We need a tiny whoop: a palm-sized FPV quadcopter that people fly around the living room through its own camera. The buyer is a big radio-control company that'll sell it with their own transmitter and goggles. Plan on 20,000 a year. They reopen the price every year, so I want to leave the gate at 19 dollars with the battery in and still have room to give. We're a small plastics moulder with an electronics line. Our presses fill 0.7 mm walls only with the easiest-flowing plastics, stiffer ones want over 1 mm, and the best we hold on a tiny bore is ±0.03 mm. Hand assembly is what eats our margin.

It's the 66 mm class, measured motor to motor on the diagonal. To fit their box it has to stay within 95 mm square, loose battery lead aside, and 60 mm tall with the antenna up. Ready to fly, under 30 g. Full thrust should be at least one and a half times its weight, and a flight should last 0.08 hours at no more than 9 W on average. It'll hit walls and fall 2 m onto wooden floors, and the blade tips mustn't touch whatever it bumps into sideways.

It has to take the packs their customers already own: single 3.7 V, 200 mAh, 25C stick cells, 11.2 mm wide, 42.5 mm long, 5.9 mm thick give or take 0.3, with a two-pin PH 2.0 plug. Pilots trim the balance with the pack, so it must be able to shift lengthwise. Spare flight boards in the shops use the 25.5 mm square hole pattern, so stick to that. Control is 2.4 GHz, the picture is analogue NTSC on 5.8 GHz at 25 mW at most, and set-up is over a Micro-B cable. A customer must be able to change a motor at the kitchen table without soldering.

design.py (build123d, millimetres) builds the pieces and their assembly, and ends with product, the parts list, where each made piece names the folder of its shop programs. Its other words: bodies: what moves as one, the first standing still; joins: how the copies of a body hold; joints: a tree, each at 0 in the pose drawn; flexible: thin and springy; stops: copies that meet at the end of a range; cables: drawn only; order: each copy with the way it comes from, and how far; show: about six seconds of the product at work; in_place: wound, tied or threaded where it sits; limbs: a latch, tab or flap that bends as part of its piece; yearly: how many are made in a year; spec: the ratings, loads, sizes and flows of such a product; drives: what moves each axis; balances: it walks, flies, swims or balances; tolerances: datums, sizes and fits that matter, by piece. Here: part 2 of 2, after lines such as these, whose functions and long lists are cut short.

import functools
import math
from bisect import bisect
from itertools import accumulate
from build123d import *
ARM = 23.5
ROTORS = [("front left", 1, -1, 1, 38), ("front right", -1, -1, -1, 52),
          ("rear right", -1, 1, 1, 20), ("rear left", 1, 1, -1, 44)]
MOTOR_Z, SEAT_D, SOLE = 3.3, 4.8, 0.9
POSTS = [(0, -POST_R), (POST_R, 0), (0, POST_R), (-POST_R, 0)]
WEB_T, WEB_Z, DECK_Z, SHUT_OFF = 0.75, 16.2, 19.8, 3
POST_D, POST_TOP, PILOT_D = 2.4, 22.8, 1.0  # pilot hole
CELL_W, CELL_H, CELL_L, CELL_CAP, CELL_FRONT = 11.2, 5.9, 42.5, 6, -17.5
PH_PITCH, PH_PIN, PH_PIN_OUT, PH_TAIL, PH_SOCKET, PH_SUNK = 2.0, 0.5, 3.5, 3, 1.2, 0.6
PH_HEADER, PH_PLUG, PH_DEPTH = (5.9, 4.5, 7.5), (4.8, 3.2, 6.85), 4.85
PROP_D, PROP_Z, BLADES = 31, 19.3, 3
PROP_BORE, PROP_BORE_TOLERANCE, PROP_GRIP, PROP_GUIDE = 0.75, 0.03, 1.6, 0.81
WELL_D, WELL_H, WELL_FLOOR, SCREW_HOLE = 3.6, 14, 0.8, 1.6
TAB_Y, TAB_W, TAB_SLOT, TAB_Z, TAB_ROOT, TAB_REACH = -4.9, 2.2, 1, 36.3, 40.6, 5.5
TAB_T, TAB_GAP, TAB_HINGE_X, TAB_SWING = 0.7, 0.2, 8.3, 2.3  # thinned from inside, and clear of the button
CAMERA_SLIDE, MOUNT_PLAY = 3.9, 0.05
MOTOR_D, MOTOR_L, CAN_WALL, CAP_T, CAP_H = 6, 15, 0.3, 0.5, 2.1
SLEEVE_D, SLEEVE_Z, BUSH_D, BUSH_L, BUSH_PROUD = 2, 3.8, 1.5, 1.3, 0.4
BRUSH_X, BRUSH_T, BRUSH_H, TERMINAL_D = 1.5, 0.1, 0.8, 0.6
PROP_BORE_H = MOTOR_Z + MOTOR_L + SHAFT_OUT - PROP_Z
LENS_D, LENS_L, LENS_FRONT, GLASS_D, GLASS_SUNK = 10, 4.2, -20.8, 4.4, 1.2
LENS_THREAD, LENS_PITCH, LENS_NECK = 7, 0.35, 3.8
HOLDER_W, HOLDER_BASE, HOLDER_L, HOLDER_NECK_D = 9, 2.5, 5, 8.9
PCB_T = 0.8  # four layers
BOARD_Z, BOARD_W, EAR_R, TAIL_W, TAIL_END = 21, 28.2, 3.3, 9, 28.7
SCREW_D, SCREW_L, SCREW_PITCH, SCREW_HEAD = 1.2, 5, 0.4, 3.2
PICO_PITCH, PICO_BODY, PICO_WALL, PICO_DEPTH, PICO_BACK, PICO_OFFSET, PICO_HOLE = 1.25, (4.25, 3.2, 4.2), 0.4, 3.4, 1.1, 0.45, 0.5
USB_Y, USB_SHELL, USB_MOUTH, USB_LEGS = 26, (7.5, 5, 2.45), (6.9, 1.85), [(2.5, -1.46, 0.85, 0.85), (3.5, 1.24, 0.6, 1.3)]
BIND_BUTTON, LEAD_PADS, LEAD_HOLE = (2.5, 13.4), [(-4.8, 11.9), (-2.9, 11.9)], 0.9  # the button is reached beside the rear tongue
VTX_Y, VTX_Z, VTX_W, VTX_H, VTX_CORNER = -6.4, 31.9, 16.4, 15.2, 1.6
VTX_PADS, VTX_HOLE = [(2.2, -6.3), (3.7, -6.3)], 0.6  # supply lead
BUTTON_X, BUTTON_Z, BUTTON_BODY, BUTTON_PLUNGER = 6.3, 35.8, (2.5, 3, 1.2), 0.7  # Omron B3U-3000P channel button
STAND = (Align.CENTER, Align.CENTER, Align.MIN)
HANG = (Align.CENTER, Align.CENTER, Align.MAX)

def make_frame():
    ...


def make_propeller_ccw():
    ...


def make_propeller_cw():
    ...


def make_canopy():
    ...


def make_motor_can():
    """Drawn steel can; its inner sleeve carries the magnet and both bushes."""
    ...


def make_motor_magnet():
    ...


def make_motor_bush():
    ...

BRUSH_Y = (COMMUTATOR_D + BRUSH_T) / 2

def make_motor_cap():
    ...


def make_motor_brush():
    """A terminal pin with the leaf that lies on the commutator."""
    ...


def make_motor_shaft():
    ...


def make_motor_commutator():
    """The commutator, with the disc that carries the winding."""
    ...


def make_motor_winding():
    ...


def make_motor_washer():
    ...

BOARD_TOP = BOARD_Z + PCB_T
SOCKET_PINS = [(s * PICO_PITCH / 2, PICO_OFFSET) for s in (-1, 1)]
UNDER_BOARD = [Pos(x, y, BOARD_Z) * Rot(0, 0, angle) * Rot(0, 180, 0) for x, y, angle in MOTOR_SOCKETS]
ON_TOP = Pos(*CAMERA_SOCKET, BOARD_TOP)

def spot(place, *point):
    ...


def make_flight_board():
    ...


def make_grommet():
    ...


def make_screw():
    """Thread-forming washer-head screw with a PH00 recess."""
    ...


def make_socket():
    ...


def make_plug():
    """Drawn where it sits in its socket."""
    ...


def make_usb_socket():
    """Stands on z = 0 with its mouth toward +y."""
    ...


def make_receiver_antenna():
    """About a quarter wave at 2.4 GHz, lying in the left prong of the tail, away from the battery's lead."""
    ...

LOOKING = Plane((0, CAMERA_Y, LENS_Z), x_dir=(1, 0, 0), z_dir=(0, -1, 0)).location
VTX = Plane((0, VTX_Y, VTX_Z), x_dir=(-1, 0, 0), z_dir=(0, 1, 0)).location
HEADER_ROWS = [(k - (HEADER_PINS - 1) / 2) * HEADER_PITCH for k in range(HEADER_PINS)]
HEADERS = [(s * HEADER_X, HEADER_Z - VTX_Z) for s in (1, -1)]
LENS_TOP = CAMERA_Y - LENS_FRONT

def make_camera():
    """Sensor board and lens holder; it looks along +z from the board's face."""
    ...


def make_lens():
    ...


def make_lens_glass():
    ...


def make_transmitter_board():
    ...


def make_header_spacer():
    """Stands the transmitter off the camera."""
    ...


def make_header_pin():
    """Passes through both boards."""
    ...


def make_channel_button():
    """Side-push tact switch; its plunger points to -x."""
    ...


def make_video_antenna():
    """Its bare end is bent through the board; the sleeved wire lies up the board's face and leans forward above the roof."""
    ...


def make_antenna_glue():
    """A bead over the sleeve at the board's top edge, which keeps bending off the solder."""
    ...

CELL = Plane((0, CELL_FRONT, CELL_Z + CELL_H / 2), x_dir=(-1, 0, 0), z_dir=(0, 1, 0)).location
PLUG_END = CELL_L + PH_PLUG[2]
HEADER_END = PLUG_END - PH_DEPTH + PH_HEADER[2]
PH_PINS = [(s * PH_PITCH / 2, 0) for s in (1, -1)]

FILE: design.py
def make_battery():
    """Foil pouch along +z, with its seams folded up the sides and a cap over the terminals."""
    with BuildPart() as cell:
        with BuildSketch():
            RectangleRounded(CELL_W - 0.6, CELL_H, 1.2)
        extrude(amount=CELL_L - CELL_CAP)
        fillet(cell.edges().group_by(Axis.Z)[0], 0.9)
        for s in (1, -1):
            with BuildSketch(Plane.XZ.offset(-(CELL_H - 1.8) / 2)) as seam:
                with Locations((s * (CELL_W / 2 - 0.45), -0.3)):
                    Rectangle(0.9, CELL_L - CELL_CAP + 0.3, align=(Align.CENTER, Align.MIN))
                fillet(seam.vertices().group_by(Axis.Y)[0], 0.4)
            extrude(amount=CELL_H - 1.8)
        with BuildSketch(Plane.XY.offset(CELL_L - CELL_CAP)):
            RectangleRounded(CELL_W - 1, CELL_H - 0.3, 0.8)
        extrude(amount=CELL_CAP)
        with Locations(*[(x, y, CELL_L) for x, y in PH_PINS]):
            Box(PH_SOCKET, PH_SOCKET, PH_TAIL, align=HANG, mode=Mode.SUBTRACT)
    return cell.part


def make_battery_plug():
    """The pack's own PHR-2 housing; its sockets lie behind two small holes, out of reach."""
    wide, deep, long = PH_PLUG
    with BuildPart() as plug:
        with Locations((0, 0, CELL_L)):
            Box(wide + 0.03, deep + 0.03, long, align=STAND)
            chamfer(plug.edges().group_by(Axis.Z)[-1], 0.3)
            Box(PH_HEADER[0] - 0.1, PH_HEADER[1], 0.8, align=STAND)
        with Locations((0, -deep / 2, CELL_L)):  # key
            Box(1, 1.2, long - 1.3, align=STAND)
        with Locations(*[(x, y, CELL_L) for x, y in PH_PINS]):
            Box(PH_SOCKET, PH_SOCKET, long - PH_SUNK, align=STAND, mode=Mode.SUBTRACT)
            Box(PH_PIN + 0.3, PH_PIN + 0.3, long, align=STAND, mode=Mode.SUBTRACT)
    return plug.part


def make_battery_contact():
    """A socket of the pack's plug; its tail is soldered to the cell's tab under the cap."""
    with BuildPart() as contact:
        with Locations((0, 0, PLUG_END - PH_SUNK)):
            Box(PH_SOCKET, PH_SOCKET, PH_PLUG[2] - PH_SUNK + PH_TAIL, align=HANG)
            Box(PH_PIN, PH_PIN, PH_PIN_OUT, align=HANG, mode=Mode.SUBTRACT)
    return contact.part


def make_battery_header():
    """The shroud on the craft's lead, which slides over the pack's plug."""
    mouth = PLUG_END - PH_DEPTH
    with BuildPart() as header:
        with Locations((0, 0, mouth)):
            Box(*PH_HEADER, align=STAND)
            Box(PH_PLUG[0], PH_PLUG[1], PH_DEPTH, align=STAND, mode=Mode.SUBTRACT)
        with Locations((0, -PH_HEADER[1] / 2, mouth)):  # keyway
            Box(1.2, 2, PH_DEPTH - 1, align=STAND, mode=Mode.SUBTRACT)
        with Locations(*[(x, y, HEADER_END) for x, y in PH_PINS]):
            Box(PH_PIN - 0.03, PH_PIN - 0.03, PH_DEPTH, align=HANG, mode=Mode.SUBTRACT)  # the pins are pressed in
    return header.part


def make_lead_pin():
    """A pin of the shroud, on the end of one wire of the craft's lead."""
    with BuildPart() as pin:
        with Locations((0, 0, HEADER_END)):
            Box(PH_PIN, PH_PIN, HEADER_END - PLUG_END + PH_PIN_OUT, align=HANG)
        chamfer(pin.edges().group_by(Axis.Z)[0], 0.1)
    return pin.part


# Each motor is turned so that its leads leave by the pod's outer window.
MOTORS = [Pos(s * ARM, e * ARM, MOTOR_Z) * Rot(0, 0, 0 if s > 0 else 180) for _, s, e, _, _ in ROTORS]
BUSH_HEIGHTS = (SLEEVE_Z, MOTOR_L + BUSH_PROUD - BUSH_L)

if __name__ == "__main__":
    frame, canopy, ccw, cw = make_frame(), make_canopy(), make_propeller_ccw(), make_propeller_cw()
    can, magnet, bush, cap, brush = make_motor_can(), make_motor_magnet(), make_motor_bush(), make_motor_cap(), make_motor_brush()
    shaft, commutator, winding, washer = make_motor_shaft(), make_motor_commutator(), make_motor_winding(), make_motor_washer()
    flight_board, grommet, screw, socket, plug = make_flight_board(), make_grommet(), make_screw(), make_socket(), make_plug()
    usb, aerial, camera, lens, glass = make_usb_socket(), make_receiver_antenna(), make_camera(), make_lens(), make_lens_glass()
    transmitter, button, whip, bead = make_transmitter_board(), make_channel_button(), make_video_antenna(), make_antenna_glue()
    spacer, pin = make_header_spacer(), make_header_pin()
    battery, battery_plug, contact = make_battery(), make_battery_plug(), make_battery_contact()
    battery_header, lead_pin = make_battery_header(), make_lead_pin()
    assembly = Compound(children=[
        Location((0, 0, 0)) * frame,  # Frame-1
        Location((0, 0, 0)) * canopy,  # Canopy-1
        *[Pos(s * ARM, e * ARM, PROP_Z) * Rot(0, 0, a) * ccw for _, s, e, way, a in ROTORS if way > 0],  # Propeller CCW
        *[Pos(s * ARM, e * ARM, PROP_Z) * Rot(0, 0, a) * cw for _, s, e, way, a in ROTORS if way < 0],  # Propeller CW
        *[place * can for place in MOTORS],  # Motor can
        *[place * magnet for place in MOTORS],  # Motor magnet
        *[place * Pos(0, 0, z) * bush for place in MOTORS for z in BUSH_HEIGHTS],  # Motor bush
        *[place * cap for place in MOTORS],  # Motor end cap
        *[place * Pos(BRUSH_X, y) * brush for place in MOTORS for y in (BRUSH_Y, -BRUSH_Y)],  # Motor brush
        *[place * shaft for place in MOTORS],  # Motor shaft
        *[place * commutator for place in MOTORS],  # Motor commutator
        *[place * winding for place in MOTORS],  # Motor winding
        *[place * washer for place in MOTORS],  # Motor thrust washer
        Location((0, 0, BOARD_Z)) * flight_board,  # Flight board-1
        *[Pos(x, y, DECK_Z) * grommet for x, y in POSTS],  # Grommet
        *[Pos(x, y, POST_TOP + (WELL_FLOOR if k else 0)) * screw for k, (x, y) in enumerate(POSTS)],  # Screw
        *[place * socket for place in UNDER_BOARD + [ON_TOP]],  # Socket
        *[place * plug for place in UNDER_BOARD + [ON_TOP]],  # Plug
        Location((0, USB_Y, BOARD_Z), (0, 180, 0)) * usb,  # USB socket-1
        Location((0, 0, 0)) * aerial,  # Receiver antenna-1
        LOOKING * camera,  # Camera-1
        LOOKING * lens,  # Lens barrel-1
        LOOKING * glass,  # Lens glass-1
        VTX * transmitter,  # Transmitter board-1
        *[VTX * Pos(x, y) * spacer for x, y in HEADERS],  # Header spacer
        *[VTX * Pos(x, y + row) * pin for x, y in HEADERS for row in HEADER_ROWS],  # Header pin
        VTX * Pos(-BUTTON_X, BUTTON_Z - VTX_Z, PCB_T) * button,  # Channel button-1
        Location((0, 0, 0)) * whip,  # Video antenna-1
        Location((0, 0, 0)) * bead,  # Antenna glue-1
        CELL * battery,  # Battery-1
        CELL * battery_plug,  # Battery plug-1
        *[CELL * Pos(x, y) * contact for x, y in PH_PINS],  # Battery contact
        CELL * battery_header,  # Battery header-1
        *[CELL * Pos(x, y) * lead_pin for x, y in PH_PINS],  # Lead pin
    ])


# ---------------------------------------------------------------- Wiring and product
def wire(d, colour, *points):
    """A lead on the frame; a point is a place, or a place and a direction."""
    through = [["frame", *([round(v, 2) for v in part] for part in (p if len(p) == 2 else [p]))] for p in points]
    return {"d": d, "finish": f"{colour} plastic", "through": through}


def motor_leads(k):
    """Out of the pod's outer window, up round the pod and in under the duct to the plug. White or red is plus, on the outer pin."""
    _, s, e, way, _ = ROTORS[k]
    belly = [(7, 3.6, 4), (4.4, 5.8, 8)] if k == 0 else [(4.6, 2.2, 3.6), (2.2, 4.4, 6.8)]
    run = [(4.1, 0.3, 2), *belly, (-0.4, 6, 11.2), (-5, 10.5, 12.8), (-9.4, 16, 12.2)]  # outward, toward the middle, height
    pins = sorted((spot(UNDER_BOARD[k], *pin, PICO_BODY[2] + PICO_BACK) for pin in SOCKET_PINS), key=lambda p: abs(p.X))
    leads = []
    for side, pin, colour in zip((1, -1), pins, ("black", "white") if way > 0 else ("blue", "red")):
        points = [(BRUSH_X, side * BRUSH_Y, MOTOR_Z)]
        for before, here, after in zip([(0, 0, 0)] + run, run, run[1:] + [(-12, 20, 0)]):
            across = Vector(before[1] - after[1], after[0] - before[0]).normalized() * side * 0.35
            points.append((here[0] + across.X, here[1] + across.Y, here[2]))
        start, *rest = [(s * (ARM + a), e * (ARM - b), z) for a, b, z in points]
        leads.append(wire(0.55, colour, (start, (0, 0, -1)), *rest, (pin, (0, 0, 1))))
    return leads


def paired(d, colours, starts, run, ends):
    """Two leads side by side, the first on the left: up from their starts, along the run, and forward into their ends."""
    leads = []
    for side, colour, start, end in zip((1, -1), colours, starts, ends):
        way = [Vector(p) for p in (start, *run, end)]
        points = [here + Vector(0, 0, 1).cross(after - before).normalized() * side * 0.6 * d for before, here, after in zip(way, way[1:], way[2:])]
        leads.append(wire(d, colour, (start, (0, 0, 1)), *map(tuple, points), (end, (0, -1, 0))))
    return leads


def battery_leads():
    """Soldered on top of the board; back under the tail's right prong, and round in a loop to the shroud. Nothing is fed through the frame."""
    run = [(-4.1, 16.6, 26.4), (-4.1, 28, 23), (-2.5, 40, 21.5), (2.5, 50, 21), (10.5, 55, 17.5), (11.5, 50, 12.5), (4, 44, 11.5)]
    return paired(1, ("white", "black"), [(x, y, BOARD_TOP) for x, y in LEAD_PADS], run, [spot(CELL, *pin, HEADER_END) for pin in PH_PINS[::-1]])


def camera_leads():
    """55 mm, so that it is plugged in with the head standing beside the craft; its one turn lies down under the roof."""
    run = [(2, 11, 32), (-2.8, 11.8, 32.4), (-6, 7.5, 33), (-4, 2, 35.8), (1.5, -1, 36), (6, 0.5, 32.5), (4.2, 4, 28.4), (-1, 2.6, 26.2)]
    return paired(0.7, ("red", "black"), [spot(ON_TOP, *pin, PICO_BODY[2] + PICO_BACK) for pin in SOCKET_PINS], run,
                  [spot(VTX, *pad, PCB_T) for pad in VTX_PADS])


def copies(name, *numbers):
    return [f"{name}-{n}" for n in numbers]


NAMES = [name for name, *_ in ROTORS]
PROPS = ["Propeller CCW-1", "Propeller CW-1", "Propeller CCW-2", "Propeller CW-2"]
STATORS = [[f"Motor {part}-{n}" for part in ("can", "magnet", "end cap")] + copies("Motor bush", 2 * n - 1, 2 * n)
           + copies("Motor brush", 2 * n - 1, 2 * n) for n in (1, 2, 3, 4)]
ARMATURES = [[f"Motor {part}-{n}" for part in ("shaft", "commutator", "winding", "thrust washer")] for n in (1, 2, 3, 4)]
PINS = copies("Header pin", 1, 2, 3, 4, 5, 6)
MOTOR = "coreless brushed motor 6 x 15 mm, 3.7 V, 19000 rpm/V, with leads"
HEADER = "board-stacking pin header 1 x 3, 1.27 mm"
CAMERA = "NTSC camera module 672 x 492, 3.3 V 0.3 W, with focused wide-angle lens"
BATTERY = "LiPo battery 1S 3.7 V 200 mAh 25C with JST-PH 2.0 plug"
PIGTAIL = "JST-PH 2.0 pin housing on its lead, 2 pins"
TAB_HALF = TAB_W / 2 + TAB_SLOT / 5
UP, DOWN, FRONT, REAR = [0, 0, 1], [0, 0, -1], [0, -1, 0], [0, 1, 0]


def spin(*turns):
    """Each rotor so many turns on, the way it lifts."""
    return {name: way * 360 * n for (name, _, _, way, _), n in zip(ROTORS, turns)}


product = {
    "name": "Ducted 66 mm FPV quadcopter",
    "yearly": 20000,
    "pieces": {
        "Frame": {"folder": "frame", "material": "PP", "finish": "#c4c3c0 translucent plastic"},
        "Canopy": {"folder": "canopy", "material": "PP", "finish": "#929396 translucent plastic"},
        "Propeller CCW": {"folder": "propeller_ccw", "material": "PP", "finish": "#ff4a1c plastic"},
        "Propeller CW": {"folder": "propeller_cw", "material": "PP", "finish": "#ff4a1c plastic"},
        "Flight board": {"folder": "flight_board", "material": "FR4", "finish": "black plastic"},
        "Transmitter board": {"folder": "transmitter_board", "material": "FR4", "finish": "black plastic"},
        "Motor can": {"bought": MOTOR, "material": "steel DC01", "finish": "nickel", "grams": 0.76},
        "Motor magnet": {"bought": MOTOR, "material": "NdFeB", "finish": "dark grey paint", "grams": 0.6},
        "Motor bush": {"bought": MOTOR, "material": "sintered bronze", "finish": "bronze", "grams": 0.01},
        "Motor end cap": {"bought": MOTOR, "material": "PBT-GF30", "finish": "black plastic", "grams": 0.04},
        "Motor brush": {"bought": MOTOR, "material": "phosphor bronze", "finish": "brass", "grams": 0.006},
        "Motor shaft": {"bought": MOTOR, "material": "stainless steel 420", "finish": "stainless steel", "grams": 0.07},
        "Motor commutator": {"bought": MOTOR, "material": "PBT-GF30", "finish": "#d8cfb0 plastic", "grams": 0.02},
        "Motor winding": {"bought": MOTOR, "material": "copper", "finish": "copper", "grams": 0.22},
        "Motor thrust washer": {"bought": MOTOR, "material": "PTFE", "finish": "white plastic", "grams": 0.001},
        "Grommet": {"bought": "silicone damping grommet 5.4 x 3.2 for a 0.8 mm board", "material": "silicone", "finish": "black rubber", "grams": 0.05},
        "Screw": {"bought": "thread-forming washer-head screw 1.2 x 5", "material": "bolt steel 23MnB4", "finish": "nickel", "grams": 0.07,
                  "threads": [{"male": True, "d": SCREW_D, "pitch": -SCREW_PITCH, "from": [0, 0, 0], "to": [0, 0, -SCREW_L]}]},
        "Socket": {"bought": "Molex PicoBlade 53047-0210 socket, 2 pins, 1.25 mm", "material": "PA6", "finish": "#efe9d8 plastic", "grams": 0.05},
        "Plug": {"bought": "Molex PicoBlade 51021-0200 plug, 2 pins, 1.25 mm", "material": "PA6", "finish": "white plastic", "grams": 0.04},
        "USB socket": {"bought": "USB Micro-B socket Molex 105017-0001", "material": "stainless steel 304", "finish": "stainless steel", "grams": 0.2},
        "Receiver antenna": {"bought": "2.4 GHz wire antenna", "material": "copper", "finish": "grey plastic", "grams": 0.03},
        "Camera": {"bought": CAMERA, "material": "ABS", "finish": "black plastic", "grams": 0.9,
                   "threads": [{"male": False, "d": LENS_THREAD, "pitch": LENS_PITCH, "from": [0, 0, HOLDER_L], "to": [0, 0, 0.8]}]},
        "Lens barrel": {"bought": CAMERA, "material": "PC", "finish": "black plastic", "grams": 0.45,
                        "threads": [{"male": True, "d": LENS_THREAD, "pitch": LENS_PITCH, "from": [0, 0, LENS_TOP - LENS_L],
                                     "to": [0, 0, LENS_TOP - LENS_L - LENS_NECK]}]},
        "Lens glass": {"bought": CAMERA, "material": "glass", "finish": "clear", "grams": 0.15},
        "Header spacer": {"bought": HEADER, "material": "PA6", "finish": "black plastic", "grams": 0.03},
        "Header pin": {"bought": HEADER, "material": "brass", "finish": "brass", "grams": 0.008},
        "Channel button": {"bought": "side-push tact switch Omron B3U-3000P", "material": "PA6", "finish": "light grey plastic", "grams": 0.02},
        "Video antenna": {"bought": "5.8 GHz whip antenna, sleeved wire", "material": "copper", "finish": "black plastic", "grams": 0.05, "flexible": True},
        "Antenna glue": {"bought": "flexible polyurethane adhesive, a bead", "material": "TPU", "finish": "black rubber", "grams": 0.003},
        "Battery": {"bought": BATTERY, "material": "lithium polymer", "finish": "aluminium", "grams": 5.3},
        "Battery plug": {"bought": BATTERY, "material": "PA6", "finish": "white plastic", "grams": 0.12},
        "Battery contact": {"bought": BATTERY, "material": "brass", "finish": "nickel", "grams": 0.015},
        "Battery header": {"bought": PIGTAIL, "material": "PA6", "finish": "white plastic", "grams": 0.15},
        "Lead pin": {"bought": PIGTAIL, "material": "brass", "finish": "nickel", "grams": 0.013},
    },
    "bodies": {"frame": ["Frame-1"], **{f"{name} rotor": [prop, *parts] for name, prop, parts in zip(NAMES, PROPS, ARMATURES)}},
    "joins": [
        *[[f"Motor can-{n}", "Frame-1", "press"] for n in (1, 2, 3, 4)],
        *[[prop, parts[0], "press"] for prop, parts in zip(PROPS, ARMATURES)],
        *[[part, "Flight board-1", "solder"] for part in copies("Socket", 1, 2, 3, 4, 5) + ["USB socket-1", "Receiver antenna-1"]],
        *[[part, "Flight board-1", "snap"] for part in copies("Grommet", 1, 2, 3, 4)],  # buttoned into the board's holes
        *[[part, "Transmitter board-1", "solder"] for part in PINS + ["Channel button-1", "Video antenna-1"]],
        *[[part, "Camera-1", "solder"] for part in PINS],
        *[["Antenna glue-1", part, "glue"] for part in ("Transmitter board-1", "Video antenna-1")],
        ["Camera-1", "Canopy-1", "snap"],
        ["Lens barrel-1", "Camera-1", "glue"],  # the camera's maker locks the focus with lacquer
        ["Lens glass-1", "Lens barrel-1", "glue"],
        # Plugs hold by their sprung contacts and a friction lock, and pull out by hand
        *[[f"Plug-{n}", f"Socket-{n}", "press"] for n in (1, 2, 3, 4, 5)], ["Battery plug-1", "Battery header-1", "press"],
        ["Battery-1", "Frame-1", "clamp"],  # the cradle's tongues hold it by friction; it slides to set the balance
        *[[part, "Battery-1", "solder"] for part in copies("Battery contact", 1, 2)],
        *[[part, "Battery header-1", "press"] for part in copies("Lead pin", 1, 2)],
        ["Battery plug-1", "Battery-1", "glue"],  # the pack comes with its plug, held by the contacts and the cap
    ],
    "joints": [{"name": name, "type": "hinge", "on": "frame", "moves": f"{name} rotor", "at": [s * ARM, e * ARM, MOTOR_Z + MOTOR_L], "axis": UP}
               for name, s, e, _, _ in ROTORS],
    # 0.50 mN m/A: 0.9 A rated, 2 A at the start, 70,000 rpm free. With its propeller each runs up to about 35,000 rpm
    # at 1.1 A and lifts about 11 g, 1.7 times its share of the weight; a hover takes 0.3 mN m.
    "drives": [{"joint": name, "by": [fixed[0], moving[0]], "rated": 0.00045, "peak": 0.001, "speed": 210000, "brake": False}
               for name, fixed, moving in zip(NAMES, STATORS, ARMATURES)],
    "balances": True,
    # The range ends where the tab meets the button; the button's own stroke takes it 2 degrees further
    "limbs": [{"name": "channel tab", "of": "Canopy-1", "at": [TAB_HINGE_X, TAB_Y, TAB_ROOT], "axis": REAR, "range": [0, TAB_SWING],
               "box": [[TAB_REACH, TAB_Y - TAB_HALF, TAB_Z - TAB_HALF], [2 * TAB_HINGE_X, TAB_Y + TAB_HALF, TAB_ROOT]]}],
    "stops": [{"joint": "channel tab", "at": TAB_SWING, "between": ["channel tab", "Channel button-1"]}],
    # VBAT: 3.7 V from the battery, 2.2 A in a hover and 4.9 A in bursts, by the white (plus) and black lead to J1 of the flight board.
    # Its PH plug is rated 2 A for steady use, and is run above that for the minutes of a flight, as on all craft of this class.
    # The cell feeds the motors through the fuse F1 (5 A) alone, so that only a short cuts their power in flight; the processor measures
    # the cell and warns the pilot at 3.3 V. Video and logic are fed through Q5, which the processor opens below 3.3 V once the motors
    # are disarmed; it stays open until the pack is plugged in anew.
    # The pilot stops by radio, then pulls the plug. The cell is charged off the craft, in its own charger.
    # Motors: 1.1 A each from VBAT, switched to ground by Q1 to Q4 (5 A), by their own leads to the sockets J2 to J5.
    # 3.3 V, 0.15 A: booster U6 and regulator U4, for the processor U1, the gyroscope U2 and the receiver U3, all on the flight board.
    # Video: 0.35 A from VBAT, by the red and black lead from J6 to the transmitter board, whose own 3.3 V feeds the camera through the headers.
    "cables": [lead for k in range(4) for lead in motor_leads(k)] + battery_leads() + camera_leads(),
    "order": [
        {"put": ["Frame-1"]},
        # Each motor's plug and leads go ahead of it, down the pod and out of the outer window.
        *[{"put": fixed + moving, "from": UP, "travel": 22} for fixed, moving in zip(STATORS, ARMATURES)],
        # The battery's lead is soldered to this board, and trails over its tail until the last step.
        {"group": "flight controller", "steps": [
            {"put": ["Flight board-1"]},
            {"put": copies("Socket", 1, 2, 3, 4) + ["USB socket-1"], "from": DOWN, "travel": 6},
            {"put": ["Socket-5", "Receiver antenna-1"], "from": UP, "travel": 6},
            {"put": copies("Grommet", 1, 2, 3, 4), "from": UP, "travel": 6}]},
        {"put": ["@flight controller"], "from": UP, "travel": 12},
        {"put": ["Screw-1"], "from": UP, "travel": 10},
        {"put": copies("Plug", 1, 2, 3, 4), "from": DOWN, "travel": 24},
        # The camera's lead is soldered to this board, and hangs from it with Plug-5 until the head is ready.
        {"group": "video unit", "steps": [
            {"put": ["Transmitter board-1"]},
            {"put": ["Channel button-1"], "from": REAR, "travel": 5},
            {"put": copies("Header spacer", 1, 2) + PINS + ["Video antenna-1"], "from": FRONT, "travel": 8},
            {"put": ["Antenna glue-1"], "in_place": "poured"},
            {"put": ["Camera-1", "Lens barrel-1", "Lens glass-1"], "from": FRONT, "travel": 10}]},
        # The unit rises with its lens on, and the antenna's tip under the roof's hole; then it slides forward and snaps in.
        {"group": "head", "steps": [
            {"put": ["Canopy-1"]},
            {"put": ["@video unit"], "path": [[0, CAMERA_SLIDE, 0], [0, 0, -32]]}]},
        {"put": ["Plug-5"], "from": UP, "travel": 8},
        {"put": ["@head"], "from": UP, "travel": 15},
        {"put": copies("Screw", 2, 3, 4), "from": UP, "travel": 28},
        {"put": PROPS, "from": UP, "travel": 12},
        {"put": ["Battery-1", "Battery plug-1", *copies("Battery contact", 1, 2)], "from": REAR, "travel": 62},
        {"put": ["Battery header-1", *copies("Lead pin", 1, 2)], "from": REAR, "travel": 16},
    ],
    "show": [{"light": True, "seconds": 0.5}, {"move": spin(1, 1, 1, 1), "seconds": 1.5},  # arm
             {"move": spin(4, 4, 4, 4), "seconds": 1.5, "steady": True},  # climb
             {"move": spin(6, 6, 7, 7), "seconds": 1.2, "steady": True},  # pitch forward
             {"move": spin(9, 8, 10, 9), "seconds": 1.2, "steady": True},  # yaw
             {"move": spin(10, 9, 11, 10), "seconds": 1}],  # land
    "tolerances": {name: {"features": [{"at": [0, 0, PROP_BORE_H - PROP_GRIP / 2], "d": PROP_BORE, "size": [-PROP_BORE_TOLERANCE, PROP_BORE_TOLERANCE]}]}
                   for name in ("Propeller CCW", "Propeller CW")},
    "spec": {"size": [84, 84, None], "grams": 26, "volts": 3.7, "watts": 9, "run_hours": 0.08},  # 20.5 g and a battery of 5.5 g
}
